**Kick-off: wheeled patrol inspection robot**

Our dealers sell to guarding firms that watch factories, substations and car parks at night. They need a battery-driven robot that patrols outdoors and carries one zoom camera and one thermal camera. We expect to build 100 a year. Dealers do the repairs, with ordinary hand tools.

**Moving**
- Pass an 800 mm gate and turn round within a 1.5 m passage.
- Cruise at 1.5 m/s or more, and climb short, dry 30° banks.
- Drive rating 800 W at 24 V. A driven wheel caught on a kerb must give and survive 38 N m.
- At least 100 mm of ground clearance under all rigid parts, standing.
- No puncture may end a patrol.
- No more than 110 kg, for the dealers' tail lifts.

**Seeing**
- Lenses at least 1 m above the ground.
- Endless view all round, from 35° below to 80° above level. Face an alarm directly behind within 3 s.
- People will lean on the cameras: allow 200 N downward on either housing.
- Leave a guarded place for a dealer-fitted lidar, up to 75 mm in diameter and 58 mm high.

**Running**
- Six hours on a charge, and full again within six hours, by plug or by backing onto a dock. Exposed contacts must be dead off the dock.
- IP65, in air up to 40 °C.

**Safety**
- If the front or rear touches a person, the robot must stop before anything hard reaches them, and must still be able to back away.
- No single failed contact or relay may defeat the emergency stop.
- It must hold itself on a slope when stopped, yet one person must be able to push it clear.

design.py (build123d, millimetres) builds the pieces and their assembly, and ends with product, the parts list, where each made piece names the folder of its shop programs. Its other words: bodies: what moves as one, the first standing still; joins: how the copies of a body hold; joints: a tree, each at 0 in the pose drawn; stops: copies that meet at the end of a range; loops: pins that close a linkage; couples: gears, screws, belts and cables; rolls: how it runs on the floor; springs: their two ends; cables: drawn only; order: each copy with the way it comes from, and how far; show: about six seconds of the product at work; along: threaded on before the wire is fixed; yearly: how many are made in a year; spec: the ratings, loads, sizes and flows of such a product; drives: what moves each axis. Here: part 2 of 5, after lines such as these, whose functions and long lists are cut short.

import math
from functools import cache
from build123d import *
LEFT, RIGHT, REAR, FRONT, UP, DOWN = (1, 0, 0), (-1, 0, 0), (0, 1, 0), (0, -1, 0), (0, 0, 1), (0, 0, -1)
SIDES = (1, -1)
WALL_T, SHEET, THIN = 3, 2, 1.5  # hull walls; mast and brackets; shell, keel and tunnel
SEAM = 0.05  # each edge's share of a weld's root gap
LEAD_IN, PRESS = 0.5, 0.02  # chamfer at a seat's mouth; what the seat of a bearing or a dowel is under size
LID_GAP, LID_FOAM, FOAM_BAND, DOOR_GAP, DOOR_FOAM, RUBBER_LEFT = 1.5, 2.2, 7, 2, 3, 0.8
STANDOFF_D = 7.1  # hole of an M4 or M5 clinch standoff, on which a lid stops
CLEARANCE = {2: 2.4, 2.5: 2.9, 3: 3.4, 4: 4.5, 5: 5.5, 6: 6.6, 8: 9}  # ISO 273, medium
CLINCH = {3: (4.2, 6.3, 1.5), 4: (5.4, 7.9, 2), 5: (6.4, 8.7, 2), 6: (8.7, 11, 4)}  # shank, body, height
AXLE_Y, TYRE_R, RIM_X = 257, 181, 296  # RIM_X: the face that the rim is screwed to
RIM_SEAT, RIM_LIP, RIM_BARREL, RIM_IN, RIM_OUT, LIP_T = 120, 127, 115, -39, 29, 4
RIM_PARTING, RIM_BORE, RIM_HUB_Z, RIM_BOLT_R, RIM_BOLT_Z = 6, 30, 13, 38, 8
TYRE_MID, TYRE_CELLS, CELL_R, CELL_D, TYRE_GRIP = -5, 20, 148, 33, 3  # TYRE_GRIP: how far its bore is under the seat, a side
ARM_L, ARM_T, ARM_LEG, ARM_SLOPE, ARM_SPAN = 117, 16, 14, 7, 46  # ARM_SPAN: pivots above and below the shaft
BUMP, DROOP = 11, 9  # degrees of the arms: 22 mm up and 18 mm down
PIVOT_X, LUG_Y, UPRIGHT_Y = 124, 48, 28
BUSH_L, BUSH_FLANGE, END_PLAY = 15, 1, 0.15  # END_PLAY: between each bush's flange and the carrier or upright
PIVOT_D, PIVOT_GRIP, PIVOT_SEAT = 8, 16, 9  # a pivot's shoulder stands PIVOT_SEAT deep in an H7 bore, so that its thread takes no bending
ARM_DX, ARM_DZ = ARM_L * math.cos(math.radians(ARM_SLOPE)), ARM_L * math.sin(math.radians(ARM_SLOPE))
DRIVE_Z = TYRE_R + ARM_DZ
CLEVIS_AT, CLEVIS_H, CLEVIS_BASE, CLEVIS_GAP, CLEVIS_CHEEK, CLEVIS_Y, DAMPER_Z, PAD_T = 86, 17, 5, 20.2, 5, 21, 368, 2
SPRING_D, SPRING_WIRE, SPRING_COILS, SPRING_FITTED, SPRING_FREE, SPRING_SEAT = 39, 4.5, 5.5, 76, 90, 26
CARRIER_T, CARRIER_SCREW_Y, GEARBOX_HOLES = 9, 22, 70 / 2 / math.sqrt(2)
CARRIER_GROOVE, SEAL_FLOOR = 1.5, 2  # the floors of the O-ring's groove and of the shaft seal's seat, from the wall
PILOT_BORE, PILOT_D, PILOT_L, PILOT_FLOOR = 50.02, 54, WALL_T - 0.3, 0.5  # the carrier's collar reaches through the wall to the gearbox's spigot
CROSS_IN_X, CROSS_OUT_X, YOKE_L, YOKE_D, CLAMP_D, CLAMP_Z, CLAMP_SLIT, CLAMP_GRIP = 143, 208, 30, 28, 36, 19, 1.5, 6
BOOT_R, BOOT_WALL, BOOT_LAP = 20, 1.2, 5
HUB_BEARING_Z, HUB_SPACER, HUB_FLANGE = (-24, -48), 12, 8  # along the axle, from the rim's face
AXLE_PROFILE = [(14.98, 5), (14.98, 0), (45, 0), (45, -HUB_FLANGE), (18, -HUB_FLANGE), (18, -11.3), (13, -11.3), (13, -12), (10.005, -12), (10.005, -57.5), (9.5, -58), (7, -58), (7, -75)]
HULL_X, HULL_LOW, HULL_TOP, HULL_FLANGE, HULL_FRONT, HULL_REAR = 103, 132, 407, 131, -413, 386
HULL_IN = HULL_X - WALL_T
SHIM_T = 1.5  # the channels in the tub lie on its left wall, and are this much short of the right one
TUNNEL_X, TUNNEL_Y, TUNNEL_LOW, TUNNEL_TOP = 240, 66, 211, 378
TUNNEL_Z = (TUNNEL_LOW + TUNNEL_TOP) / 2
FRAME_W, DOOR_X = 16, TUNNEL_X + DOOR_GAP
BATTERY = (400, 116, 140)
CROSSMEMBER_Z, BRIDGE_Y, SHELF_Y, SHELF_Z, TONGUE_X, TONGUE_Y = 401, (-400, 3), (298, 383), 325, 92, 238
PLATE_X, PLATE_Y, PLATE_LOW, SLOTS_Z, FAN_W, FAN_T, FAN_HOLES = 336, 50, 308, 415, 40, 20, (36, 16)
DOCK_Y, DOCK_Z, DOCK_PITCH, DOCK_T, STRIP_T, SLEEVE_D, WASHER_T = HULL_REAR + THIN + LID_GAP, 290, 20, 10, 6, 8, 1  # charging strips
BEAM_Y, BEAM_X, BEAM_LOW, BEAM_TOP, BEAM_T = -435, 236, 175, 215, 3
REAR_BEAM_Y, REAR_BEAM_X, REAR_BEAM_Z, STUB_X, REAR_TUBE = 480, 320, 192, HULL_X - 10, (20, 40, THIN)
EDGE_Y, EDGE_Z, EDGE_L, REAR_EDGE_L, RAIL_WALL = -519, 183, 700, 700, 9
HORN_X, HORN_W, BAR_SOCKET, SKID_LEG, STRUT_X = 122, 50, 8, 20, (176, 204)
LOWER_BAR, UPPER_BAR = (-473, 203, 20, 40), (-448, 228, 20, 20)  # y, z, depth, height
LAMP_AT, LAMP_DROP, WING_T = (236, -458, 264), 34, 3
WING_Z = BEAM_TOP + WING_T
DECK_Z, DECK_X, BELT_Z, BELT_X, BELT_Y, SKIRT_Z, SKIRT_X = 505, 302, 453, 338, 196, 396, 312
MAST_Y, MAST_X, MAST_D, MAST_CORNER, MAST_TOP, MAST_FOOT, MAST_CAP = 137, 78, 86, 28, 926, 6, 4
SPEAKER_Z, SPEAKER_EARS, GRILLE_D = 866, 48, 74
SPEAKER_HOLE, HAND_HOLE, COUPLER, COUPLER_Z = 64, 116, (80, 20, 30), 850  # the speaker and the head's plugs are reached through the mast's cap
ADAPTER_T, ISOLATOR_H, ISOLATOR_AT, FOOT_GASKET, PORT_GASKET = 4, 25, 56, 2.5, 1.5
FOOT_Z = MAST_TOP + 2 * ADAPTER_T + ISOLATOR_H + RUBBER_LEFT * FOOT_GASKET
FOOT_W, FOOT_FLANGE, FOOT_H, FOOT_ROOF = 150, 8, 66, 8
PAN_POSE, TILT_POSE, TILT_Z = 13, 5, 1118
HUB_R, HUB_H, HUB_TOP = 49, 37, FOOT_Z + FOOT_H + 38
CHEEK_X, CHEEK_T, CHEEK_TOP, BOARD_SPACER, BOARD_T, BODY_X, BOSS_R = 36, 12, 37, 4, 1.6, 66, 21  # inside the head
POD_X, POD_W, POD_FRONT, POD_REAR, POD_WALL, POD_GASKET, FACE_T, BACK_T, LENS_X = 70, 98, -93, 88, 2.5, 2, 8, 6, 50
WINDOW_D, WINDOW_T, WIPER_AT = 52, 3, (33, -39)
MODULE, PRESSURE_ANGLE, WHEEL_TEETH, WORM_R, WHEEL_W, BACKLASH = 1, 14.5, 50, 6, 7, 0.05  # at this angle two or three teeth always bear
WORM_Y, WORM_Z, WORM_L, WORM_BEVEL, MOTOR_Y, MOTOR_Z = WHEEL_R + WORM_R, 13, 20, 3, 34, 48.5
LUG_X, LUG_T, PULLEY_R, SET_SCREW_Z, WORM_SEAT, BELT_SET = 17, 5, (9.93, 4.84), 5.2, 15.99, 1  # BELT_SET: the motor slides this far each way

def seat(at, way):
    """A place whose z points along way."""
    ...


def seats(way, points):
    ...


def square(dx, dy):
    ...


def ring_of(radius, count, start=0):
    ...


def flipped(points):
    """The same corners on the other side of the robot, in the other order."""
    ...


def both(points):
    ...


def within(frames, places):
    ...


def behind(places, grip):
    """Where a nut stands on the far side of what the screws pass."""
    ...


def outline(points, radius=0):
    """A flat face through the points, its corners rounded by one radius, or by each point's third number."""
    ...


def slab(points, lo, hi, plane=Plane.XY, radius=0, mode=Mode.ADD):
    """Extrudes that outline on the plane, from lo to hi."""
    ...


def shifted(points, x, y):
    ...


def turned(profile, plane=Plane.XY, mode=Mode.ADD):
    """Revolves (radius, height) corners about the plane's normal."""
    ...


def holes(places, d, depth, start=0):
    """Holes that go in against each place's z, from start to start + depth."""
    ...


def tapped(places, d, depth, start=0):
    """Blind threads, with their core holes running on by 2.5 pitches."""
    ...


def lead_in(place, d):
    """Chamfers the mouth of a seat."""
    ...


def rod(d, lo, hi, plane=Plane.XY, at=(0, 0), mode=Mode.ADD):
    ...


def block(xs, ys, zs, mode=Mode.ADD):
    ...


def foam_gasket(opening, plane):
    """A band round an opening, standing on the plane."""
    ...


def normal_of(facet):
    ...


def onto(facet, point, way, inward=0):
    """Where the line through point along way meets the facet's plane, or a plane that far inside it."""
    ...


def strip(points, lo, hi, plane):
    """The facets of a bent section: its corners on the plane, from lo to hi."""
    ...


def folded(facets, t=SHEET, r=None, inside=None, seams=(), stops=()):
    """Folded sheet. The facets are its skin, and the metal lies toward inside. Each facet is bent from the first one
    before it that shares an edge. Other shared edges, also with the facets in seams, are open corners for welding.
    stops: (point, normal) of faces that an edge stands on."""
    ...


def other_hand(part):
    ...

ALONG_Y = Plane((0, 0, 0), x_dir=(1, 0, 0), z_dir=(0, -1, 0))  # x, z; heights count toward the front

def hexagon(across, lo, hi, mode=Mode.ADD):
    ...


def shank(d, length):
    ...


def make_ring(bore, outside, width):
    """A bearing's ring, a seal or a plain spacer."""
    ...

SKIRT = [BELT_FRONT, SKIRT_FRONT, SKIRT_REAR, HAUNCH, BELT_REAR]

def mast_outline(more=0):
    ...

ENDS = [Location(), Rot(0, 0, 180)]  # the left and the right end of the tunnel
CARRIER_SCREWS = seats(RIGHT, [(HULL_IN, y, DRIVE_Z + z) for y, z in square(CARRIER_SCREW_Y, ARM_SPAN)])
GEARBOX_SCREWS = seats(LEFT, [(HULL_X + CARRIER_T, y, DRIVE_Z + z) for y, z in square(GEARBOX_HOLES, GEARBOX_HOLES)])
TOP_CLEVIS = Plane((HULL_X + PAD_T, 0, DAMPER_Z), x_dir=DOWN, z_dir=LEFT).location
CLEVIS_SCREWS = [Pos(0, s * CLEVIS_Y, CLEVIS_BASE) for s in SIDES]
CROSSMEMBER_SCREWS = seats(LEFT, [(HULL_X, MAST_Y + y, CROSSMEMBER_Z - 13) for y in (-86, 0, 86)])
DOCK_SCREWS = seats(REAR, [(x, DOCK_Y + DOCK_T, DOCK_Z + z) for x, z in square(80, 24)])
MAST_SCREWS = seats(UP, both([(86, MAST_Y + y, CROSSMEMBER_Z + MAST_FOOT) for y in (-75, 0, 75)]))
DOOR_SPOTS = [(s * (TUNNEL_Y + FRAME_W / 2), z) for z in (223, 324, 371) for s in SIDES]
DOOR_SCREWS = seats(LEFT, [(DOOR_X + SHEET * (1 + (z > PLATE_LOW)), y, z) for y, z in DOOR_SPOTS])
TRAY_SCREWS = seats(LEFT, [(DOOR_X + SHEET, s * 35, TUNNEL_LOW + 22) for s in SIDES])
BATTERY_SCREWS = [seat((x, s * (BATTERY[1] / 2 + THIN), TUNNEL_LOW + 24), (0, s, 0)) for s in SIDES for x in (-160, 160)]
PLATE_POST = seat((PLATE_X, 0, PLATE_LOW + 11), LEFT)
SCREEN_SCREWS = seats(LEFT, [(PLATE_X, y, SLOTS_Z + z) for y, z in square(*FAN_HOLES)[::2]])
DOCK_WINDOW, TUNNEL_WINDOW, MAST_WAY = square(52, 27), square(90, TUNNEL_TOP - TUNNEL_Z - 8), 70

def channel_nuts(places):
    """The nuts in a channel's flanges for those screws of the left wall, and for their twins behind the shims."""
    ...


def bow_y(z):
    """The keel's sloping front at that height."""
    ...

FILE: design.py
def make_tunnel_half():
    """Floor and rear side; the second half is turned over. Its origin is the tunnel's middle."""
    h = TUNNEL_TOP - TUNNEL_Z
    corners = [(-TUNNEL_Y, -h), (TUNNEL_Y, -h), (TUNNEL_Y, h), (-TUNNEL_Y, h), (-TUNNEL_Y, -h)]
    facets = strip(corners, -TUNNEL_X, TUNNEL_X, Plane.YZ)
    with BuildPart() as p:
        add(folded(facets[:2], THIN, seams=facets[2:]))
        slab(TUNNEL_WINDOW, -TUNNEL_Y, THIN - TUNNEL_Y, ALONG_Y, 10, Mode.SUBTRACT)  # way for cables
        slab(square(90, 45), -h, THIN - h, radius=10, mode=Mode.SUBTRACT)  # way for the battery's heat
    return p.part


def door_plate(lo, hi, opening=None):
    h = TUNNEL_TOP - TUNNEL_Z
    slab(shifted(square(TUNNEL_Y + FRAME_W, h + 8), 0, TUNNEL_Z), lo, hi, Plane.YZ, 5)
    if opening is not None:
        slab(shifted(square(TUNNEL_Y + opening, h + opening), 0, TUNNEL_Z), lo, hi, Plane.YZ, mode=Mode.SUBTRACT)


def door_holes(d):
    holes(seats(LEFT, [(DOOR_X + SHEET, y, z) for y, z in DOOR_SPOTS]), d, 10)


def make_door_frame():
    with BuildPart() as p:
        door_plate(TUNNEL_X - SHEET, TUNNEL_X, 0.2)
        door_holes(STANDOFF_D)
    return p.part


def make_door_gasket():
    with BuildPart() as p:
        door_plate(TUNNEL_X, TUNNEL_X + DOOR_FOAM, -0.5)
        door_holes(STANDOFF_D + 0.4)
    return p.part


def make_battery_door():
    with BuildPart() as p:
        door_plate(DOOR_X, DOOR_X + SHEET)
        door_holes(CLEARANCE[4])
        holes(TRAY_SCREWS, CLEARANCE[5], SHEET)
        holes([PLATE_POST], CLINCH[5][0], SHEET, PLATE_X - DOOR_X - SHEET)
    return p.part


def make_battery_tray():
    """A drawer between the two doors"""
    y, low = BATTERY[1] / 2 + THIN, TUNNEL_LOW + THIN
    sides = strip([(-y, low + 36), (-y, low), (y, low), (y, low + 36)], -DOOR_X + 8, DOOR_X - 8, Plane.YZ)
    lips = [[(s * DOOR_X, v * (y - 8), z) for v, z in ((1, low), (-1, low), (-1, low + 32), (1, low + 32))] for s in SIDES]
    with BuildPart() as p:
        add(folded([[(u, v, low) for u, v in square(DOOR_X, y)], *lips, sides[0], sides[2]], THIN))
        holes(BATTERY_SCREWS, CLEARANCE[5], THIN)
        holes([end * s for end in ENDS for s in TRAY_SCREWS], CLINCH[5][0], THIN, SHEET)
    return p.part


def make_side_plate():
    """The guard between the wheels, with the fans' slots."""
    foot, knee, wide = DOOR_X + 2 * SHEET, SKIRT_X - 2, TUNNEL_Y - 1
    top = lambda x: onto(SKIRT, (max(x, knee), 0, 0), UP)[2] - 5
    face = [(PLATE_X, s * PLATE_Y, z) for s, z in ((1, PLATE_LOW), (-1, PLATE_LOW), (-1, top(PLATE_X)), (1, top(PLATE_X)))]
    facets = [face]
    for s in SIDES:
        line = [(PLATE_X, s * PLATE_Y), (knee, s * wide), (foot, s * wide), (foot, s * (TUNNEL_Y + FRAME_W))]
        for a, b in zip(line, line[1:]):
            facets.append([(*a, PLATE_LOW), (*b, PLATE_LOW), (*b, top(b[0])), (*a, top(a[0]))])
    with BuildPart() as p:
        add(folded(facets, inside=(0, 0, PLATE_LOW)))
        for k in range(-3, 4):
            slab(shifted(square(2.5, 12 if abs(k) == 3 else 16), 9.5 * k, SLOTS_Z), PLATE_X - SHEET, PLATE_X, Plane.YZ, 2.4, Mode.SUBTRACT)
        holes(SCREEN_SCREWS, CLEARANCE[3], SHEET)
        holes(DOOR_SCREWS[2:], CLEARANCE[4], SHEET)
        holes([PLATE_POST], CLEARANCE[5], SHEET)
    return p.part


def make_plate_post():
    length = PLATE_X - DOOR_X - 2 * SHEET
    with BuildPart() as p:
        hexagon(9, -length, 0)
        rod(5, -length - 7, -length)
        rod(5, -12, 0, mode=Mode.SUBTRACT)
    return p.part


def shelf(ys, z, flange):
    """A channel that drops in between the hull's walls."""
    right = SHIM_T - HULL_IN
    add(folded(strip([(right, z - flange), (right, z), (HULL_IN, z), (HULL_IN, z - flange)], -ys[1], -ys[0], ALONG_Y)))


def make_shim():
    """It is peeled to the gap, and hung on its screw before that is tightened."""
    with BuildPart() as p:
        slab(square(6, 7), 0, SHIM_T, radius=2)
        slab(shifted(square(2.75, 6), 0, -3.25), 0, SHIM_T, radius=2.7, mode=Mode.SUBTRACT)
    return p.part


def make_crossmember():
    """Carries the mast"""
    with BuildPart() as p:
        shelf((MAST_Y - MAST_D - 12, MAST_Y + MAST_D + 12), CROSSMEMBER_Z, 22)
        holes(channel_nuts(CROSSMEMBER_SCREWS), CLINCH[5][0], SHEET)
        holes(MAST_SCREWS, CLINCH[6][0], SHEET, MAST_FOOT)
        holes([seat((0, MAST_Y, CROSSMEMBER_Z), UP)], MAST_WAY, SHEET)
    return p.part


def make_dock_block():
    """Insulates the three charging strips. Each lead's lug is clamped on a brass sleeve, so that no contact force passes the plastic."""
    with BuildPart() as p:
        slab(shifted(square(90, 36), 0, DOCK_Z), -DOCK_Y - DOCK_T, -DOCK_Y, ALONG_Y, 4)
        holes(DOCK_SCREWS, CLEARANCE[4], DOCK_T)
        holes(STRIP_SCREWS, SLEEVE_D - 0.03, DOCK_T, WASHER_T)
    return p.part


def make_dock_gasket():
    return foam_gasket(outline(DOCK_WINDOW, 5), Plane((0, HULL_REAR + THIN, DOCK_Z), x_dir=LEFT, z_dir=REAR))


STRIPS = [Pos(0, DOCK_Y + DOCK_T, DOCK_Z + k * DOCK_PITCH) for k in (-1, 0, 1)]
STRIP_SCREWS = [s * seat((x, -DOCK_T - WASHER_T, 0), FRONT) for s in STRIPS for x in (-40, 40)]


def make_dock_strip():
    with BuildPart() as p:
        block((-68, 68), (0, STRIP_T), (-6, 6))
        holes([STRIPS[0].inverse() * s for s in STRIP_SCREWS[:2]], 4, STRIP_T, DOCK_T + WASHER_T)
    return p.part


# ---------------------------------------------------------------- bumpers and lamps

HORN_SCREWS = seats(REAR, both([(x, BEAM_Y + BEAM_T, (BEAM_LOW + BEAM_TOP) / 2) for x in (HORN_X + 18, HORN_X + 38)]))
WING_SCREWS = seats(UP, both([(x, BEAM_Y + 14, WING_Z) for x in (186, 226)]))
CANOPY_SCREWS = seats(UP, both([(51, BEAM_Y + 13, BEAM_TOP + SHEET)]))
BEAM_NUTS = behind(WING_SCREWS, WING_T + BEAM_T) + behind(CANOPY_SCREWS, SHEET + BEAM_T)
BLOCK_SCREWS = seats(REAR, both([(16, LOWER_BAR[0] - LOWER_BAR[2] / 2 + 2, LOWER_BAR[1] - 4)]))
FRONT_EDGE, REAR_EDGE = Pos(0, EDGE_Y, EDGE_Z), Pos(0, REAR_BEAM_Y, EDGE_Z) * Rot(0, 0, 180)
FRONT_RAIL_SCREWS = seats(REAR, both([(x, BEAM_T, 0) for x in (60, 190, 285)]))
REAR_RAIL_SCREWS = seats(REAR, both([(x, THIN, 0) for x in (120, 290)]))
LAMPS = [Pos(s * LAMP_AT[0], *LAMP_AT[1:]) for s in SIDES]
LAMP_FOOT, LAMP_PIVOT = seat((0, 0, WING_Z + SHEET - LAMP_AT[2]), UP), seat((17, 0, 2 - LAMP_DROP), LEFT)
HORN_PROFILE = [(BEAM_Y, 244), (-477, 244), (-490, 231), (-498, 159), (BEAM_Y, 159)]
HORN_BEVEL = 4
RAIL_LIP, RAIL_D = RAIL_WALL + 3, RAIL_WALL + 4.5
RAIL_HALF = [(0, 10), (-RAIL_D, 10), (-RAIL_D, 5), (-RAIL_LIP, 5), (-RAIL_LIP, 8), (-RAIL_WALL, 8)]
RAIL_SECTION = RAIL_HALF + [(y, -z) for y, z in reversed(RAIL_HALF)]


def make_front_beam():
    with BuildPart() as p:
        add(folded(strip([(BEAM_Y + 26, BEAM_TOP), (BEAM_Y, BEAM_TOP), (BEAM_Y, BEAM_LOW), (BEAM_Y + 26, BEAM_LOW)], -BEAM_X, BEAM_X, Plane.YZ), BEAM_T))
        holes(HORN_SCREWS, CLEARANCE[6], BEAM_T)
        holes(BEAM_NUTS, CLINCH[5][0], BEAM_T)
    return p.part


def make_skid_plate():
    """Its front edge is an angle behind the whole rail, and two struts pass the horns to the beam."""
    low, end, x, (inner, outer) = BEAM_LOW - BEAM_T, EDGE_L / 2 - 4, HORN_X - 4, STRUT_X
    leg, back = EDGE_Y + SKID_LEG, BEAM_Y + 24
    floor = both([(end, EDGE_Y), (end, EDGE_Y + 14), (outer + 50, leg), (outer, leg), (outer, back), (inner, back), (inner, leg), (x, leg), (x, bow_y(BEAM_LOW) - 2 * SEAM)])
    with BuildPart() as p:
        add(folded([[(*q, low) for q in floor], *strip([(EDGE_Y, low), (EDGE_Y, EDGE_Z + 10)], -end, end, Plane.YZ)], BEAM_T))
        holes([FRONT_EDGE * s for s in FRONT_RAIL_SCREWS], CLEARANCE[4], BEAM_T)
    return p.part


def box_tube(w, h, lo, hi, plane, wall=2, radius=3):
    slab(square(w / 2, h / 2), lo, hi, plane, radius)
    slab(square(w / 2 - wall, h / 2 - wall), lo, hi, plane, radius - wall, Mode.SUBTRACT)


def make_rear_beam():
    with BuildPart() as p:
        w, h, wall = REAR_TUBE
        screws = [Pos(0, w / 2 - REAR_BEAM_Y, -REAR_BEAM_Z) * REAR_EDGE * s for s in REAR_RAIL_SCREWS]
        box_tube(w, h, -REAR_BEAM_X, REAR_BEAM_X, Plane.YZ, wall)
        holes(screws, CLEARANCE[4], wall)
        holes(screws, 8, wall, wall - w)  # for the screw and its key
    return p.part


def make_rear_stub():
    """Stands in line with the hull's wall"""
    w, h, wall = REAR_TUBE
    with BuildPart() as p:
        box_tube(w, h, 0, REAR_BEAM_Y - w - HULL_REAR - THIN, Plane.XY, wall)
    return p.part


def edge_rail(length, screws):
    with BuildPart() as p:
        slab(RAIL_SECTION, -length / 2, length / 2, Plane.YZ)
        holes(screws, 4, RAIL_WALL, screws[0].position.Y)
    return p.part


def make_front_rail():
    return edge_rail(EDGE_L, FRONT_RAIL_SCREWS)


def make_rear_rail():
    return edge_rail(REAR_EDGE_L, REAR_RAIL_SCREWS)


def make_safety_edge(length):
    half = [(-RAIL_WALL - 0.3, 7.7, 0), (-RAIL_LIP, 7.7, 0), (-RAIL_LIP, 4.8, 0), (-RAIL_D - 0.1, 4.8, 0), (-RAIL_D - 0.1, 10, 0), (-30, 10, 6)]
    with BuildPart() as p:
        slab(half + [(y, -z, r) for y, z, r in reversed(half)], -length / 2, length / 2, Plane.YZ)
    return p.part


@cache
def make_left_horn():
    with BuildPart() as p:
        slab(HORN_PROFILE, HORN_X, HORN_X + HORN_W, Plane.YZ)
        rim = [e for e in p.edges() if abs(e.tangent_at().X) < 0.5 and e.center().Y < BEAM_Y - 1 and e.center().Z > HORN_PROFILE[-1][1] + 1]
        chamfer(rim, HORN_BEVEL)
        for y, z, w, h in (LOWER_BAR, UPPER_BAR):
            slab(shifted(square(w / 2 + 0.1, h / 2 + 0.1), y, z), HORN_X, HORN_X + BAR_SOCKET, Plane.YZ, 3.1, Mode.SUBTRACT)
        tapped(HORN_SCREWS[:2], 6, 15, BEAM_T)
    return p.part


def make_right_horn():
    return other_hand(make_left_horn())


def cross_bar(bar):
    y, z, w, h = bar
    box_tube(w, h, -HORN_X - BAR_SOCKET, HORN_X + BAR_SOCKET, Plane((0, y, z), x_dir=REAR, z_dir=LEFT))


def make_upper_bar():
    with BuildPart() as p:
        cross_bar(UPPER_BAR)
    return p.part


def make_lower_bar():
    with BuildPart() as p:
        cross_bar(LOWER_BAR)
        holes(BLOCK_SCREWS, CLEARANCE[5], 2)
        holes(BLOCK_SCREWS, 10, 2, 2 - LOWER_BAR[2])  # for the key
    return p.part


def make_centre_block():
    back, top = LOWER_BAR[0] - LOWER_BAR[2] / 2, LOWER_BAR[1] + LOWER_BAR[3] / 2
    with BuildPart() as p:
        slab([(-513, 178), (back, 178), (back, top + 0.5), (back + 23, top + 0.5), (back + 23, 238), (back - 6, 238), (back - 6, 225), (-513, 225)], -29, 29, Plane.YZ)
        slab(both([(21, -513), (29, -505), (29, back + 23)]), 170, 240, radius=3, mode=Mode.INTERSECT)
        slab(both([(19.5, -510), (25, -504.5), (25, -492)]), 211, 225, radius=3.2, mode=Mode.SUBTRACT)
        tapped(BLOCK_SCREWS, 5, 12, 2)
    return p.part


def make_canopy():
    """The small shelf over the carrier; its legs stand on the beam and on the upper bar."""
    x, top, rear, bar, low = 38, 268, HULL_FRONT - 1, UPPER_BAR[1] + UPPER_BAR[3] / 2, BEAM_TOP + SHEET
    roof = both([(x, rear, top), (x, -457, top), (30, -474, top), (14, -483, top)])
    leg = [(x, y, z) for y, z in ((rear, top), (-453, top), (-453, bar), (BEAM_Y + 2, bar), (BEAM_Y + 2, low), (rear, low))]
    foot = [(u, y, low) for u, y in ((x, BEAM_Y + 2), (x + 22, BEAM_Y + 2), (x + 22, rear), (x, rear))]
    with BuildPart() as p:
        add(folded([roof, leg, flipped(leg), foot, flipped(foot)]))
        holes(CANOPY_SCREWS, CLEARANCE[5], SHEET)
    return p.part


@cache
def make_left_wing():
    x0, low = HORN_X + HORN_W + 2, 165
    rim = [(x0, -497), (258, -497), (282, -473), (282, -448)]
    hem = [(x0, -491), (253, -491), (276, -468), (276, -448)]
    skirts = [[(*a, WING_Z), (*b, WING_Z), (*d, low), (*c, low)] for a, b, c, d in zip(rim, rim[1:], hem, hem[1:])]
    relief = (Vector(rim[2]) - Vector(rim[1])).normalized() * (WING_T + 1)  # open corners
    skirts[1] = [tuple(Vector(corner) + relief * s) for corner, s in zip(skirts[1], (1, -1, -1, 1))]
    with BuildPart() as p:
        add(folded([[(*q, WING_Z) for q in [*rim, (BEAM_X + 8, -440), (BEAM_X, BEAM_Y + 26), (x0, BEAM_Y + 26)]], *skirts], WING_T))
        holes(WING_SCREWS[:2], CLEARANCE[5], WING_T)
        notch = Plane((*hem[0], low), x_dir=LEFT, z_dir=normal_of(skirts[0]))  # for the skid plate's strut
        slab(square(STRUT_X[1] + 2 - x0, BEAM_LOW + 2 - low), -2 * WING_T, 2 * WING_T, notch, 3, Mode.SUBTRACT)
        holes([LAMPS[0] * LAMP_FOOT], CLEARANCE[6], WING_T, SHEET)
    return p.part


def make_right_wing():
    return other_hand(make_left_wing())


def make_lamp_bracket():
    low, x = WING_Z - LAMP_AT[2], LAMP_PIVOT.position.X
    with BuildPart() as p:
        add(folded(strip([(-x, low + 21), (-x, low), (x, low), (x, low + 21)], -10, 10, ALONG_Y)))
        holes([LAMP_FOOT], CLEARANCE[6], SHEET)
        holes([LAMP_PIVOT], CLEARANCE[5], 2 * x)
    return p.part


def make_lamp():
    """Ribbed LED spot lamp; it looks to the front."""
    with BuildPart() as p:
        turned([(0, -28), (13, -28, 6), (22, -20, 20), (28, 2, 60), (31, 32), (0, 32)], ALONG_Y)
        slab(square(31.5, 31.5), 32, 46, ALONG_Y, 24)
        turned([(0, 39), (27, 39), (27, 43), (25.5, 43), (27, 46), (0, 46)], ALONG_Y, Mode.SUBTRACT)
        for a in range(-60, 61, 24):
            slab([(-20, 21), (22, 27), (28, 34), (-20, 34)], -1.6, 1.6, Plane((0, 0, 0), x_dir=FRONT, z_dir=RIGHT).rotated((0, a, 0)), mode=Mode.SUBTRACT)
        slab(shifted(square(7, 8), 0, 2 - LAMP_DROP), -15, 15, Plane.YZ, 5)
        block((-15, 15), (-7, 7), (-LAMP_DROP, -20))
        holes([LAMP_PIVOT], CLEARANCE[5], 40)
        for s in SIDES:  # the heads of its own screws
            turned([(0, 27), (2, 27), (2, 30.6), (1, 31.4), (0, 31.4)], Plane((0, -22, -3), z_dir=(s, 0, 0)))
    return p.part


def make_lamp_lens():
    with BuildPart() as p:
        rod(54, 39, 43, ALONG_Y)
        for x, z in square(10, 10):  # a reflector cup for each LED
            turned([(0, 40), (4, 40), (9.5, 43), (0, 43)], Plane((x, 0, z), z_dir=FRONT), Mode.SUBTRACT)
    return p.part


# ---------------------------------------------------------------- suspension and wheels

ARMS = [Pos(PIVOT_X, 0, DRIVE_Z + s * ARM_SPAN) * Rot(0, ARM_SLOPE, 0) for s in (-1, 1)]  # lower, upper
WHEEL = Plane((RIM_X, 0, TYRE_R), x_dir=REAR, z_dir=LEFT).location  # z outward, from the rim's face
OUTPUT = Plane((HULL_IN, 0, DRIVE_Z), x_dir=REAR, z_dir=LEFT).location  # z outward, from the gearbox's face
BUSHES = [seat((x, s * y, 0), (0, s, 0)) for x, y in ((0, LUG_Y), (ARM_L, UPRIGHT_Y)) for s in SIDES]  # on an arm
PIVOT_SCREWS = [b * Pos(0, 0, PIVOT_GRIP) for b in BUSHES]
ARM_CLEVIS = Pos(CLEVIS_AT, 0, ARM_T / 2)
EYE_SCREW = seat((0, CLEVIS_GAP / 2 + CLEVIS_CHEEK, CLEVIS_H), REAR)
RIM_SCREWS = [Pos(*p, RIM_BOLT_Z) for p in ring_of(RIM_BOLT_R, 4, 45)]
UPRIGHT_IN, UPRIGHT_OUT, HUB_SEAT, CIRCLIP_W = -53, -10, 42.01, 1.85  # H7: the standing outer rings slide in
ARM_BEVEL, CLEVIS_BEVEL = 4, 4
KEY_L, KEY_W, LOCKNUT_H = 16, 5, 9.6  # DIN 6885 key, form AB, in the 14 mm shaft ends
YOKE_SCREW = seat((-12, CLAMP_GRIP, (CLAMP_Z + YOKE_L) / 2), REAR)


def damper_ends(turn=0):
    """The damper's eyes, with the arms turned down by that angle."""
    return (ARMS[1] * Rot(0, turn, 0) * ARM_CLEVIS * Pos(0, 0, CLEVIS_H)).position, (TOP_CLEVIS * Pos(0, 0, CLEVIS_H)).position


DAMPER_L, DAMPER_SHORT, DAMPER_LONG = [(b - a).length for a, b in map(damper_ends, (0, -BUMP, DROOP))]
DAMPER = Plane(damper_ends()[0], x_dir=REAR, z_dir=damper_ends()[1] - damper_ends()[0]).location  # z up from the lower eye
CROSSES = Vector(CROSS_IN_X, 0, DRIVE_Z), Vector(CROSS_OUT_X, 0, TYRE_R)
CARDAN_L, CARDAN_WAY = (CROSSES[1] - CROSSES[0]).length, (CROSSES[1] - CROSSES[0]).normalized()


def cardan_pins(angle):
    """The axes of the crosses' pins in the end yokes and in the sliding shaft, with the wheel turned by angle."""
    ends = (WHEEL * Rot(0, 0, angle)).x_axis.direction
    return ends, CARDAN_WAY.cross(ends).normalized()


def pivot_seats(places):
    """A bore for each shoulder screw's shoulder, with the thread under its floor."""
    holes(places, PIVOT_D, PIVOT_SEAT)
    tapped(places, 6, 13, PIVOT_SEAT)
    for place in places:
        lead_in(place, PIVOT_D)


def make_corner_carrier():
    """Carries both arms and centres the gearbox; its origin is the shaft's axis on the hull's wall"""
    here = Pos(-HULL_X, 0, -DRIVE_Z)
    tip, a, b, r = PIVOT_X - HULL_X + 8, ARM_SPAN - 8, ARM_SPAN + 8, PILOT_BORE / 2
    half = [(0, b, 0), (tip, b, 0), (tip, a, 0), (CARRIER_T, a, 0)]
    with BuildPart() as p:
        slab(half + [(x, -z, r) for x, z, r in reversed(half)], -LUG_Y, LUG_Y, ALONG_Y)
        rod(PILOT_D, -PILOT_L, 0, Plane.YZ)
        turned([(0, -PILOT_L), (r, -PILOT_L), (r, PILOT_FLOOR), (10, PILOT_FLOOR), (10, SEAL_FLOOR), (13, SEAL_FLOOR), (13, CARRIER_T), (0, CARRIER_T)], Plane.YZ, Mode.SUBTRACT)  # spigot and seal
        turned([(27.8, 0), (30.6, 0), (30.6, CARRIER_GROOVE), (27.8, CARRIER_GROOVE)], Plane.YZ, Mode.SUBTRACT)  # O-ring 56 x 2
        lead_in(seat((-PILOT_L, 0, 0), RIGHT), PILOT_BORE)
        lead_in(seat((CARRIER_T, 0, 0), LEFT), 26)
        holes([here * s for s in GEARBOX_SCREWS], CLEARANCE[5], CARRIER_T)
        tapped([here * s for s in CARRIER_SCREWS], 6, 14.5, WALL_T)
        pivot_seats([here * arm * s for arm in ARMS for s in BUSHES[:2]])
    return p.part


def make_wishbone():
    inner, outer, r = LUG_Y + BUSH_FLANGE + END_PLAY, UPRIGHT_Y + BUSH_FLANGE + END_PLAY, ARM_T / 2
    half = [(72, 14, 8), (20, inner, 8), (-r, inner, 0), (-r, inner + ARM_LEG, 0), (22, inner + ARM_LEG, 20), (80, outer + ARM_LEG, 20),
            (ARM_L + r, outer + ARM_LEG, 0), (ARM_L + r, outer, 0), (ARM_L - 17, outer, 5.5)]
    with BuildPart() as p:
        slab(half + [(x, -y, c) for x, y, c in reversed(half)], -r, r)
        ends = [e for e in p.edges().filter_by(Axis.Y) if not 0 < e.center().X < ARM_L]
        chamfer(ends, ARM_BEVEL)
        holes(PIVOT_SCREWS, 10, PIVOT_GRIP)
        holes([ARM_CLEVIS * s for s in CLEVIS_SCREWS], 5, ARM_T, CLEVIS_BASE)
    return p.part


def make_bush():
    with BuildPart() as p:
        turned(shifted([(4.03, 0), (7.5, 0), (7.5, BUSH_FLANGE), (5.02, BUSH_FLANGE), (5.02, BUSH_L - 0.8), (4.7, BUSH_L), (4.03, BUSH_L)], 0, END_PLAY))
    return p.part


def make_shoulder_screw():
    """ISO 7379, 8 x 25"""
    r, end = PIVOT_D / 2 - 0.01, -PIVOT_GRIP - PIVOT_SEAT
    with BuildPart() as p:
        turned([(0, 5.5), (6, 5.5), (6.5, 5), (6.5, 0), (r, 0), (r, end), *shifted(shank(6, 11), 0, end)])
        hexagon(4, 2.2, 5.5, Mode.SUBTRACT)
    return p.part


def make_upright():
    """In the wheel's frame: y is up."""
    ear = PIVOT_X + ARM_DX - RIM_X
    half = [(28, UPRIGHT_OUT, 4), (34, -34, 12), (ARM_SPAN + 10, ear + 6, 6), (ARM_SPAN + 10, ear - 9, 6), (ARM_SPAN - 9, ear - 9, 6), (ARM_SPAN - 18, UPRIGHT_IN, 7.5)]
    groove, r = HUB_BEARING_Z[1] - CIRCLIP_W, HUB_SEAT / 2
    with BuildPart() as p:
        slab(half + [(-y, z, r) for y, z, r in reversed(half)], -UPRIGHT_Y, UPRIGHT_Y, Plane.YZ)
        turned([(0, -70), (r, -70), (r, groove), (22.25, groove), (22.25, HUB_BEARING_Z[1]), (r, HUB_BEARING_Z[1]), (r, -12), (18.5, -12), (18.5, 0), (0, 0)], mode=Mode.SUBTRACT)
        lead_in(seat((0, 0, UPRIGHT_IN), DOWN), HUB_SEAT)
        pivot_seats([seat((s * UPRIGHT_Y, v * ARM_SPAN, ear), (s, 0, 0)) for s in SIDES for v in SIDES])
    return p.part


def key_shape(end, inward, low, high, mode=Mode.ADD):
    """A key that is square at the shaft's end and round at its other one, or its P9 keyway."""
    w, far = (KEY_W - PRESS * (mode == Mode.SUBTRACT)) / 2, end + inward * KEY_L
    slab([(-w, end, 0), (w, end, 0), (w, far, w - 0.01), (-w, far, w - 0.01)], low, high, Plane.YZ, mode=mode)


AXLE_END = AXLE_PROFILE[-1][1]
AXLE_THREAD = AXLE_PROFILE[-4][1], HUB_BEARING_Z[1] + 2  # it runs on under the bearing, so that the locknut always clamps


def make_hub_axle():
    """A step that runs in the upright's lip as a gap seal, 6004 seats in k6, M20 x 1 for the locknut, and a keyed 14 mm end"""
    with BuildPart() as p:
        turned([(0, 5), *AXLE_PROFILE, (0, AXLE_END)])
        chamfer([p.edges().filter_by(GeomType.CIRCLE).sort_by(Axis.Z)[k] for k in (0, -1)], 0.5)
        key_shape(AXLE_END, 1, 4, 8, Mode.SUBTRACT)
        holes([Pos(*s) for s in ring_of(30, 4)], 22, HUB_FLANGE)  # for lightness
        holes(RIM_SCREWS, 8, HUB_FLANGE, RIM_BOLT_Z)
    return p.part


def make_axle_key():
    with BuildPart() as p:
        key_shape(AXLE_END, 1, 4, 9)
    return p.part


def make_hub_spacer():
    return make_ring(20.2, 26, HUB_SPACER)


def make_locknut():
    """GUK 20 x 1; its narrow face bears on the inner ring alone."""
    with BuildPart() as p:
        turned([(10, 0), (14, 0), (14, 2.5), (16, 2.5), (16, LOCKNUT_H - 1.5), (13.3, LOCKNUT_H), (10, LOCKNUT_H)])
        with PolarLocations(16, 4):
            Box(3.8, 4, 2 * LOCKNUT_H, mode=Mode.SUBTRACT)
    return p.part


def make_clevis():
    """Takes a damper's eye, on the upper arm and on the hull"""
    with BuildPart() as p:
        slab(square(10, CLEVIS_Y + 6), 0, CLEVIS_BASE)
        for s in SIDES:
            lo, hi = sorted((s * CLEVIS_GAP / 2, s * (CLEVIS_GAP / 2 + CLEVIS_CHEEK)))
            slab(both([(10, 0), (10, CLEVIS_H + 9 - CLEVIS_BEVEL), (10 - CLEVIS_BEVEL, CLEVIS_H + 9)]), lo, hi, ALONG_Y)
        holes(CLEVIS_SCREWS, CLEARANCE[5], CLEVIS_BASE)
        holes([EYE_SCREW], 8.2, 40)
    return p.part


def damper_eye(z):
    rod(18, -10, 10, Plane.YZ, (0, z))
    rod(8.1, -10, 10, Plane.YZ, (0, z), Mode.SUBTRACT)


PISTON_Z, PISTON_H = 88, 8


def make_damper_body():
    low, high = PISTON_Z - (DAMPER_LONG - DAMPER_L), PISTON_Z + PISTON_H + DAMPER_L - DAMPER_SHORT
    with BuildPart() as p:
        turned([(4.05, 56), (12, 56), (14, 58), (14, DAMPER_L - 22), (6, DAMPER_L - 16), (6, DAMPER_L), (0, DAMPER_L), (0, high), (10, high), (10, low), (4.05, low)])
        damper_eye(DAMPER_L)
    return p.part


def make_damper_rod():
    with BuildPart() as p:
        turned([(0, 0), (6, 0), (6, 16), (21, SPRING_SEAT - 3), (21, SPRING_SEAT), (14.5, SPRING_SEAT), (14.5, SPRING_SEAT + 3), (4, SPRING_SEAT + 3),
                (4, PISTON_Z), (9.95, PISTON_Z), (9.95, PISTON_Z + PISTON_H), (0, PISTON_Z + PISTON_H)])
        damper_eye(0)
    return p.part


def make_spring():
    return make_ring(SPRING_D - 2 * SPRING_WIRE, SPRING_D, SPRING_FITTED)

def make_gearmotor():
    """60 mm flange, 50 mm spigot, 4 x M5 on 70. The motor, brake and encoder lie along +x."""
    with BuildPart() as p:
        slab(square(30, 30), -10, 0, radius=4)
        rod(50, 0, 3)
        rod(56, -24, -10)
        block((-30, 34), (-30, 30), (-84, -24))
        slab(shifted(square(30, 30), 0, -54), 36, 130, Plane.YZ, 7)
        rod(54, 34, 168, Plane.YZ, (0, -54))
        block((140, 160), (-36, 36), (-66, -42))  # sockets for power and for feedback
        rod(14.1, -20, 3, mode=Mode.SUBTRACT)
        holes([Pos(*s) for s in square(GEARBOX_HOLES, GEARBOX_HOLES)], 5, 10)
    return p.part


def make_gearmotor_shaft():
    with BuildPart() as p:
        rod(14, -20, 30)
        key_shape(30, -1, 4, 9)
    return p.part


def yoke_fork():
    """Two ears round a cross at the origin, on pins along x; the hub lies toward +z."""
    slab([(-6, 14, 0), (-6, -6, 5.9), (6, -6, 5.9), (6, 14, 0)], -14, 14, Plane.YZ)
    rod(YOKE_D, -6, 14, mode=Mode.INTERSECT)
    block((-8.5, 8.5), (-8, 8), (-7, 14), Mode.SUBTRACT)
    rod(7.06, -14, 14, Plane.YZ, mode=Mode.SUBTRACT)


def make_cardan_yoke():
    """DIN 808, 14 x 28, with a slit hub. Its M6 screw at 14 N m holds 40 N m by friction."""
    with BuildPart() as p:
        yoke_fork()
        turned([(0, 13), (YOKE_D / 2, 13), (YOKE_D / 2, CLAMP_Z), (CLAMP_D / 2, CLAMP_Z), (CLAMP_D / 2, YOKE_L), (0, YOKE_L)])
        rod(14.02, 12, YOKE_L, mode=Mode.SUBTRACT)
        block((0, 9.3), (-KEY_W / 2 - 0.01, KEY_W / 2 + 0.01), (12, YOKE_L), Mode.SUBTRACT)
        block((-1, -CLAMP_D), (-CLAMP_D, CLAMP_D), (CLAMP_Z - 1, CLAMP_Z), Mode.SUBTRACT)
        block((0, -CLAMP_D), (-CLAMP_SLIT / 2, CLAMP_SLIT / 2), (CLAMP_Z, YOKE_L), Mode.SUBTRACT)
        holes([YOKE_SCREW], 6, CLAMP_D)
        holes([YOKE_SCREW], CLEARANCE[6], CLAMP_GRIP)
        block((-6.5, -CLAMP_D), (CLAMP_GRIP, CLAMP_D), (CLAMP_Z, YOKE_L), Mode.SUBTRACT)
    return p.part


def boot_half(ball, neck):
    """A boot keeps the grease in its joint."""
    with BuildPart() as p:
        for more, mode in ((BOOT_WALL, Mode.ADD), (0, Mode.SUBTRACT)):
            Sphere(ball + more, mode=mode)
            turned([(0, 0), *shifted(neck, more, 0), (0, neck[-1][1])], mode=mode)
        rod(3 * ball, -BOOT_LAP, neck[-1][1], mode=Mode.INTERSECT)
    return p.part


def make_cardan_boot():
    """Banded on the sleeve, beyond the slide."""
    return boot_half(BOOT_R + BOOT_WALL + 0.1, [(14.6, 0), (14.6, 17), (17.5, 19.5), (15.5, 22.5), (10.95, 25), (10.95, 31)])


def make_boot_cuff():
    """The same boot's other end, banded on the yoke."""
    return boot_half(BOOT_R, [(YOKE_D / 2 - 0.05, z) for z in (0, CLAMP_Z - 1.2)])


def make_cardan_cross():
    with BuildPart() as p:
        Sphere(7)
        rod(7, -13, 13, Plane.YZ)
        rod(7, -13, 13, ALONG_Y)
    return p.part


def make_cardan_sleeve():
    with BuildPart() as p:
        yoke_fork()
        turned([(0, 13), (14, 13), (14, 20), (11, 23), (11, CARDAN_L - 24), (0, CARDAN_L - 24)])
        slab(square(6, 6), 17, CARDAN_L, mode=Mode.SUBTRACT)
    return p.part


def make_cardan_spline():
    with BuildPart() as p:
        yoke_fork()
        rod(YOKE_D, 13, 20)
        slab(square(5.97, 5.97), 20, CARDAN_L - 20)
    return p.part


RIM_DISH = [(60, RIM_HUB_Z), (88, 16), (RIM_BARREL, 21)]  # the spokes' face: radius, height
RIM_BACK = [(RIM_BARREL - 3, 5), (50, 2), (48, 0)]
RIM_WINDOW = [(52, -11, 5.2), (64, -22, 8), (80, -25, 8), (121, -42, 0)]  # one flank of a window, about its middle line
RIM_GAP = [(60, 12, 5.2), (80, 15.5, 20), (122, 22, 0), (122, 51, 0), (76, 33, 12), (60, 23.5, 5.2)]  # parts a spoke from its side rib
RIM_GROOVE, GROOVE_W, GROOVE_Z = [(36, 12), (52, 13.5), (68, 19)], 5, 9  # the gap runs on toward the hub


def within_barrel(points, less=0):
    """That outline, ended by the barrel with a cutter's radius."""
    edge = RIM_BARREL - 3.5
    with BuildSketch(mode=Mode.PRIVATE) as s:
        add(outline(points))
        Circle(edge, mode=Mode.INTERSECT)
        fillet([v for v in s.vertices() if abs(math.hypot(v.X, v.Y) - edge) < 0.01 and abs(v.Y) > 1], 5.2)
        if less:
            offset(amount=-less)
    return s.face()


def rim_window(less=0):
    """A window between two spokes, about the x axis."""
    return within_barrel([*RIM_WINDOW, *[(x, -y, r) for x, y, r in reversed(RIM_WINDOW)]], less)


def rim_gap(side):
    return within_barrel([(x, side * y, r) for x, y, r in RIM_GAP])


def rim_groove(side):
    with BuildSketch(mode=Mode.PRIVATE) as s:
        with BuildLine():
            FilletPolyline([(x, side * y) for x, y in RIM_GROOVE], radius=20)
            offset(amount=GROOVE_W / 2 + 0.05)
        make_face()
    return s.face()


RIM_FACE = [*RIM_DISH, (RIM_LIP - 4, RIM_OUT - 1), (RIM_LIP - 4, RIM_OUT)]
RIM_BED = [(RIM_LIP - 0.5, RIM_OUT), (RIM_LIP, RIM_OUT - 0.5), (RIM_LIP, RIM_OUT - LIP_T), (RIM_SEAT, RIM_OUT - LIP_T - 7), (RIM_SEAT, RIM_IN + LIP_T + 7),
           (RIM_LIP, RIM_IN + LIP_T), (RIM_LIP, RIM_IN + 0.5), (RIM_LIP - 0.5, RIM_IN)]
RIM_INSIDE = [(RIM_LIP - 5, RIM_IN), (RIM_BARREL + 1, RIM_IN + 8), (RIM_BARREL, 2), *RIM_BACK]  # as cast


def make_rim():
    with BuildPart() as p:
        turned([(RIM_BORE / 2, RIM_HUB_Z), *RIM_FACE, *RIM_BED, *RIM_INSIDE, (RIM_BORE / 2, 0)])
        turns = [Rot(0, 0, 90 * k) for k in range(4)]
        extrude(within(turns, [Rot(0, 0, 45) * rim_window(), *map(rim_gap, SIDES)]), RIM_OUT, dir=UP, mode=Mode.SUBTRACT)
        extrude(within(turns, [Pos(0, 0, GROOVE_Z) * rim_groove(s) for s in SIDES]), RIM_OUT, dir=UP, mode=Mode.SUBTRACT)
        lead_in(seat((0, 0, 0), DOWN), RIM_BORE)
        holes(RIM_SCREWS, CLEARANCE[8], RIM_BOLT_Z)
        holes(RIM_SCREWS, 16, 20, -20)
    return p.part


CAP_PROFILE = [(14.5, -7), (15.03, -6), (15.03, 0), (28, 0), (28, 2), (24, 7), (24, 10), (22.5, 11), (19, 23.5), (17, 25)]

CAP_BORE, CAP_HOLLOW = 24, 17


def make_hub_cap():
    with BuildPart() as p:
        turned([(0, CAP_PROFILE[0][1]), *CAP_PROFILE, (0, CAP_PROFILE[-1][1])])
        rod(CAP_BORE, CAP_PROFILE[0][1], CAP_HOLLOW, mode=Mode.SUBTRACT)
    return p.part


TREAD_GROOVES, TREAD_SAG = (-20, -10, 0, 10, 20), 12
CROWN_R = (34**2 + TREAD_SAG**2) / (2 * TREAD_SAG)


def tyre_body():
    bead = RIM_OUT - LIP_T - TYRE_MID
    with BuildSketch(Plane.XZ, mode=Mode.PRIVATE) as s:
        with BuildLine():
            Polyline((RIM_LIP + 0.5, 34), (RIM_LIP + 0.5, bead), (RIM_LIP, bead), (RIM_SEAT - TYRE_GRIP, bead - 7 - TYRE_GRIP), (RIM_SEAT - TYRE_GRIP, 0))
            ThreePointArc((RIM_LIP + 0.5, 34), (CELL_R, 37), (TYRE_R - TREAD_SAG, 34))
            RadiusArc((TYRE_R - TREAD_SAG, 34), (TYRE_R, 0), CROWN_R)
            mirror(about=Plane.XZ)
        make_face()
    revolve(s.sketch, Axis.Z)


def tyre_cells():
    """One pitch of the cells through the sidewall: a round one, and two triangles beside it."""
    half = Rot(0, 0, 180 / TYRE_CELLS)
    return [Pos(CELL_R, 0) * Face(Wire.make_circle(CELL_D / 2)), half * outline([(149, 0), (166, 9), (166, -9)], 1.5), half * outline([(144, 0), (130, -7), (130, 7)], 1.5)]


def make_tyre():
    with BuildPart() as p:
        tyre_body()
        for z in TREAD_GROOVES:
            r = TYRE_R - CROWN_R + math.sqrt(CROWN_R**2 - z * z)
            turned(shifted(square(2.5, 1.1), r, z), mode=Mode.SUBTRACT)
        cells = [Rot(0, 0, 360 * k / TYRE_CELLS) * c for k in range(TYRE_CELLS) for c in tyre_cells()]
        extrude(cells, 40, both=True, mode=Mode.SUBTRACT)
    return p.part


# ---------------------------------------------------------------- mast

MAST_LOW, MAST_HIGH = CROSSMEMBER_Z + MAST_FOOT, MAST_TOP - MAST_CAP
MAST_FACETS = strip([*mast_outline()[-3:], *mast_outline()[:6]], MAST_LOW, MAST_HIGH, Plane.XY)
SPEAKER = seat((0, MAST_Y - MAST_D, SPEAKER_Z), FRONT)
SPEAKER_SCREWS = seats(FRONT, [(0, MAST_Y - MAST_D, SPEAKER_Z + s * SPEAKER_EARS) for s in SIDES])
ISOLATORS = [Pos(*p) for p in square(ISOLATOR_AT, ISOLATOR_AT)]
COUPLER_AT = Pos(0, MAST_Y + MAST_D - SHEET, COUPLER_Z)
COUPLER_SCREWS = seats(REAR, both([(30, SHEET, 0)]))


def make_mast_front():
    with BuildPart() as p:
        add(folded(MAST_FACETS[:5], r=3, seams=MAST_FACETS[5:]))
        holes([SPEAKER], SPEAKER_HOLE, SHEET)
        holes(SPEAKER_SCREWS, CLEARANCE[3], SHEET)
    return p.part


def make_mast_back():
    with BuildPart() as p:
        add(folded(MAST_FACETS[5:], r=3, seams=MAST_FACETS[:5]))
        holes(within([COUPLER_AT], COUPLER_SCREWS), CLEARANCE[3], SHEET)
    return p.part


def make_mast_foot():
    with BuildPart() as p:
        slab(shifted(square(HULL_IN - 2, MAST_D + 9), 0, MAST_Y), CROSSMEMBER_Z, MAST_LOW, radius=6)
        slab(mast_outline(-14), CROSSMEMBER_Z, MAST_LOW, radius=10, mode=Mode.SUBTRACT)
        holes(MAST_SCREWS, CLEARANCE[6], MAST_FOOT)
    return p.part


def make_mast_cap():
    top = Pos(0, MAST_Y, MAST_TOP)
    with BuildPart() as p:
        slab(mast_outline(1.5), MAST_HIGH, MAST_TOP, radius=4)
        holes([top], HAND_HOLE, MAST_CAP)
        holes([top * s for s in ISOLATORS], CLINCH[6][0], MAST_CAP)
    return p.part


def make_grille():
    pitch = 5
    spots = [((i + j % 2 / 2) * pitch, j * pitch * math.sqrt(3) / 2) for i in range(-7, 8) for j in range(-7, 8)]
    with BuildPart() as p:
        rod(GRILLE_D, 0, SHEET)
        holes([Pos(*s, SHEET) for s in spots if math.hypot(*s) < GRILLE_D / 2 - 7], 2.4, SHEET)
    return p.part


def make_speaker():
    """With its own amplifier. Its origin is on the mast's inner face, where two bosses leave the gasket's gap."""
    ears = [(0, s * SPEAKER_EARS) for s in SIDES]
    with BuildPart() as p:
        slab(both([(8, -54), (34, -20), (34, 20), (8, 54)]), -7.5, -LID_GAP, radius=4)
        turned([(0, -LID_GAP), (40, -LID_GAP), (40, -8), (22, -26), (22, -42), (0, -42)])
        turned([(0, -10), (8, -12), (29, -2), (29, 1), (0, 1)], mode=Mode.SUBTRACT)
        for at in ears:
            rod(8, -LID_GAP, 0, at=at)
        holes([Pos(*at) for at in ears], 3, 7.5)
    return p.part


def make_speaker_gasket():
    return foam_gasket(Face(Wire.make_circle(SPEAKER_HOLE / 2)), Plane.XY.offset(-LID_GAP))


def make_head_coupler():
    """Keyed sockets above for the head's two leads, and below for the mast's five."""
    w, d, h = COUPLER
    with BuildPart() as p:
        block((-w / 2, w / 2), (-d, 0), (SOCKET_H - h / 2, h / 2 - SOCKET_H))
        for place in COUPLER_SOCKETS.values():
            terminal("plug", place)
        holes(COUPLER_SCREWS, 3, 8, SHEET)
    return p.part


def adapter(t, bore):
    with BuildPart() as p:
        slab(square(70, 70), 0, t, radius=16)
        rod(bore, 0, t, mode=Mode.SUBTRACT)
        holes(ISOLATORS, CLEARANCE[6], t, -t)
    return p.part


def make_adapter_plate():
    return adapter(ADAPTER_T, HAND_HOLE)


def make_foot_gasket():
    return adapter(FOOT_GASKET, 124)


def make_adapter_sleeve():
    return make_ring(124, 132, ISOLATOR_H)


def make_isolator():
    with BuildPart() as p:
        turned([(0, -18), (3, -18), (3, 0), (10, 0), (10, 3), (8.5, ISOLATOR_H / 2), (10, ISOLATOR_H - 3), (10, ISOLATOR_H), (3, ISOLATOR_H), (3, ISOLATOR_H - 8), (0, ISOLATOR_H - 8)])
    return p.part


# ---------------------------------------------------------------- head

FOOT = Pos(0, MAST_Y, FOOT_Z)
PAN = Pos(0, MAST_Y, HUB_TOP) * Rot(0, 0, PAN_POSE)  # on the pan hub's top
AXIS_H = TILT_Z - HUB_TOP
TILT = PAN * Pos(0, 0, AXIS_H) * Rot(TILT_POSE, 0, 0)
CHEEKS = [PAN * end * Plane((CHEEK_X, 0, AXIS_H), x_dir=DOWN, z_dir=RIGHT).location for end in ENDS]  # z toward the middle
DRIVES, POSES = [PAN, CHEEKS[0]], (PAN_POSE, TILT_POSE)
WORM_WHEELS = [drive * Rot(0, 0, -pose) for drive, pose in zip(DRIVES, POSES)]
PODS = [TILT * Rot(0, 90 - 90 * s, 0) * Pos(POD_X, 0, 0) for s in SIDES]  # x outward from the pod's inner wall
FACES = [pod * Pos(0, POD_FRONT - RUBBER_LEFT * POD_GASKET, 0) * Rot(90, 0, 0) for pod in PODS]  # z to the front, from the faceplate's back
BACKS = [pod * Pos(0, POD_REAR + RUBBER_LEFT * POD_GASKET, 0) * Rot(-90, 0, 0) for pod in PODS]
UPRIGHT_PODS = [face * Pos(LENS_X, 0) * Rot(0, 0, 90 - 90 * s) for face, s in zip(FACES, SIDES)]  # on each lens, y up
SPINDLE_FLANGE, SPINDLE_PILOT, PAN_BEARING_Z, TILT_BEARING_Z, BEARING_W, PAN_SEAL = 5.5, 30, (-9, -31), -9, 7, (55, 63, 5)
FOOT_GROOVE = (23.7, 25.8, 1.15)  # radii and depth, for an O-ring 48 x 1.5 under the spindle
SPINDLE_SCREWS = [seat((*p, FOOT_H - FOOT_ROOF + 1), DOWN) for p in ring_of(20, 4, 45)]
SLIP_RING_SCREWS = [seat((*p, -FOOT_ROOF - 3), DOWN) for p in ring_of(10.5, 3, 30)]
PORT_Y, PORT_GRIP = FOOT_W / 2, SHEET + RUBBER_LEFT * PORT_GASKET
PORT, PORT_SCREWS = seat((16, -PORT_Y, 27), FRONT), [seat((16 + x, -PORT_Y - PORT_GRIP, 27 + z), FRONT) for x, z in square(11, 12)]
BREATHER_ANGLE = 43
BREATHER = Rot(0, 0, BREATHER_ANGLE) * seat((0, -68, 17), FRONT)
BRACKET_SCREWS, BRACKET_DOWELS = [Pos(s * 9, 43, 4) for s in SIDES], [Pos(s * 13.5, 39, 0) for s in SIDES]
SENSOR_SCREWS = [Pos(s * 9, -31, 3) for s in SIDES]
CHEEK_SCREWS = seats(DOWN, [(x, y, -10) for x, y in square(CHEEK_X + CHEEK_T / 2, 5.5)])
CHEEK_DOWELS = [Pos(*p) for p in square(CHEEK_X + CHEEK_T / 2, 12.5)]
HEAD_BOARD_Z = AXIS_H + CHEEK_TOP + BOARD_SPACER
BOARD_SCREWS = [Pos(x, y, HEAD_BOARD_Z + BOARD_T) for x, y in square(CHEEK_X + CHEEK_T / 2, 20)]
BODY_SPOTS, BODY_GRIP, BODY_GAP, BODY_FOAM = shifted(square(57.5, 33), 0, AXIS_H), 14, 1, 1.5  # x and z of the four screws
BODY_SCREWS = seats(FRONT, [(x, -BODY_GRIP, z) for x, z in BODY_SPOTS])  # in the back, which is drawn looking forward
BODY_INSERTS = seats(REAR, [(x, 0, z) for x, z in BODY_SPOTS])
COLLAR_SCREW = Rot(0, 0, -20) * seat((0, -HUB_R - 3, -6), FRONT)
WORM, MOTOR = Plane((0, WORM_Y, WORM_Z), x_dir=REAR, z_dir=LEFT).location, Plane((-LUG_X, MOTOR_Y, MOTOR_Z), x_dir=FRONT, z_dir=RIGHT).location
NEMA_17 = square(15.5, 15.5)
MOTOR_SCREWS = [MOTOR * Pos(*p, LUG_T) for p in NEMA_17]
WORM_BEARINGS = [WORM * Rot(0, 90 - 90 * s, 0) * Pos(0, 0, LUG_X + 1) for s in SIDES]
PULLEY_X = LUG_X + LUG_T + 1
WORM_PULLEY, MOTOR_PULLEY = Rot(0, 180, 0) * Pos(0, 0, PULLEY_X), MOTOR * Pos(0, 0, PULLEY_X - LUG_X)
PULLEY_SCREW, SHAFT_FLAT = seat((6, 0, 2.5), LEFT), 2
WHEEL_SCREW, HOME_PIN = seat((0, -15.5, SET_SCREW_Z), FRONT), Rot(0, 0, -130) * seat((11.5, 0, SET_SCREW_Z), LEFT)
# The tilt stop: a pin in the wheel's hub meets two posts in the cheek, 3 degrees past each end of the range
TILT_UP, TILT_DOWN, STOP_ANGLE, STOP_R, STOP_D = 90, 40, 45, 20, 4
STOP_PIN, STOP_SPARE = Rot(0, 0, STOP_ANGLE) * seat((10.4, 0, SET_SCREW_Z), LEFT), 3 + math.degrees(math.asin(STOP_D / STOP_R))
STOP_POSTS = [Rot(0, 0, a) * Pos(STOP_R, 0, 0) for a in (STOP_ANGLE - TILT_DOWN - STOP_SPARE, STOP_ANGLE + TILT_UP + STOP_SPARE)]
HUB_SCREWS = seats(RIGHT, [(0, *p) for p in ring_of(19, 4, 45)])
POD_HUB_SCREW = seat((12.5, -15.5, 0), FRONT)
SLED_SCREWS = [seat((s * 16, 40, -SHEET), DOWN) for s in SIDES]
CAMERA_SCREWS = [seat((0, 30 + SHEET, z), REAR) for z in (-35, -60)]
WIPER = Pos(WIPER_AT[0], -WIPER_AT[1])  # on the right faceplate, which lies upside down
WIPER_GLAND, WIPER_SCREWS = (4.7, 1.3), [WIPER * seat((s * 10.5, 0, -2), DOWN) for s in SIDES]


FOOT_HOLLOW = [(67, -2), (66, FOOT_FLANGE), (49, FOOT_H - FOOT_ROOF, 5), (0, FOOT_H - FOOT_ROOF)]


def foot_casting(stock):
    """The foot's outside as it leaves the sand, with that much stock on its top, its underside and its port."""
    extrude(Pos(0, 0, -stock) * outline(square(FOOT_W / 2, FOOT_W / 2), 10), FOOT_FLANGE + stock, dir=UP, taper=1.5)
    turned([(0, 4), (72.5, 4), (55, FOOT_H - 5), (HUB_R + 1, FOOT_H + stock), (0, FOOT_H + stock)])
    extrude(Pos(0, 0, -stock) * outline([(-30, -76 - stock), (34, -76 - stock), (34, -40), (-30, -40)], 4), 46 + stock, dir=UP, taper=1.5)
    cone = [f for f in faces().filter_by(GeomType.CONE) if f.area > 9000][0]
    fillet([e for e in cone.edges() if e.center().Z < 50 and e.geom_type != GeomType.LINE], 2.5)


def make_head_foot():
    groove = make_ring(2 * FOOT_GROOVE[0], 2 * FOOT_GROOVE[1], FOOT_GROOVE[2])
    with BuildPart() as p:
        foot_casting(2)
        turned([(0, FOOT_HOLLOW[0][1]), *FOOT_HOLLOW], mode=Mode.SUBTRACT)
        block((-80, 80), (-80, 80), (0, FOOT_H), Mode.INTERSECT)
        block((-34, 38), (-80, -PORT_Y), (0, 50), Mode.SUBTRACT)
        rod(SPINDLE_PILOT, 50, FOOT_H, mode=Mode.SUBTRACT)
        lead_in(Pos(0, 0, FOOT_H), SPINDLE_PILOT)
        holes(SPINDLE_SCREWS, CLEARANCE[4], FOOT_ROOF)
        holes(SPINDLE_SCREWS, 8, 2, -2)
        add(Pos(0, 0, FOOT_H - FOOT_GROOVE[2]) * groove, mode=Mode.SUBTRACT)
        holes(ISOLATORS, CLEARANCE[6], FOOT_FLANGE, -FOOT_FLANGE)
        holes([PORT], 14, 24)
        tapped(PORT_SCREWS, 3, 6.5, PORT_GRIP)
        holes([BREATHER], 6, 14, -2)
        holes([BREATHER], 11, 6, -6)
    return p.part


def port_plate(t):
    slab(square(15, 16), 0, t, radius=4)
    holes([Pos(*s, t) for s in square(11, 12)], CLEARANCE[3], t)


def make_port_cover():
    with BuildPart() as p:
        port_plate(SHEET)
    return p.part


def make_port_gasket():
    with BuildPart() as p:
        port_plate(PORT_GASKET)
        rod(15, 0, PORT_GASKET, mode=Mode.SUBTRACT)
    return p.part


def flat_on(plane, z, mode=Mode.SUBTRACT):
    """A set screw's flat on a 20 mm shaft along the plane's normal, toward its -y."""
    slab([(-8, -9.5), (8, -9.5), (8, -11), (-8, -11)], z - 3, z + 3, plane, mode=mode)


SPINDLE_TOP = HUB_TOP - FOOT_Z - FOOT_H  # the pan hub's top over the spindle's origin
PAN_NUT_Z = WORM_Z + WHEEL_W / 2 + 1.5  # the top of the wheel's hub
SPINDLE_PROFILE = [(14.98, -FOOT_ROOF), (14.98, 0), (PAN_SEAL[0] / 2, 0), (PAN_SEAL[0] / 2, SPINDLE_FLANGE - 1), (PAN_SEAL[0] / 2 - LEAD_IN, SPINDLE_FLANGE), (12, SPINDLE_FLANGE),
                   *shifted([(12, PAN_BEARING_Z[1]), (10, PAN_BEARING_Z[1]), (10, PAN_NUT_Z + 10), (9.5, PAN_NUT_Z + 10.5)], 0, SPINDLE_TOP)]
SPINDLE_THREAD = SPINDLE_PROFILE[-2][1], SPINDLE_TOP + PAN_NUT_Z - 2


def make_pan_spindle():
    """Hollow, with 6804 seats, and M20 x 1 for the nut that clamps their inner rings through the wheel's hub."""
    with BuildPart() as p:
        turned([(6.25, -FOOT_ROOF), *SPINDLE_PROFILE, (6.25, SPINDLE_PROFILE[-1][1])])
        flat_on(Plane.XY, SPINDLE_TOP + SET_SCREW_Z)
        holes([Pos(0, 0, -FOOT_H) * s for s in SPINDLE_SCREWS], 4, SPINDLE_FLANGE, FOOT_ROOF - 1)
        tapped(SLIP_RING_SCREWS, 3, 7, 3)
    return p.part
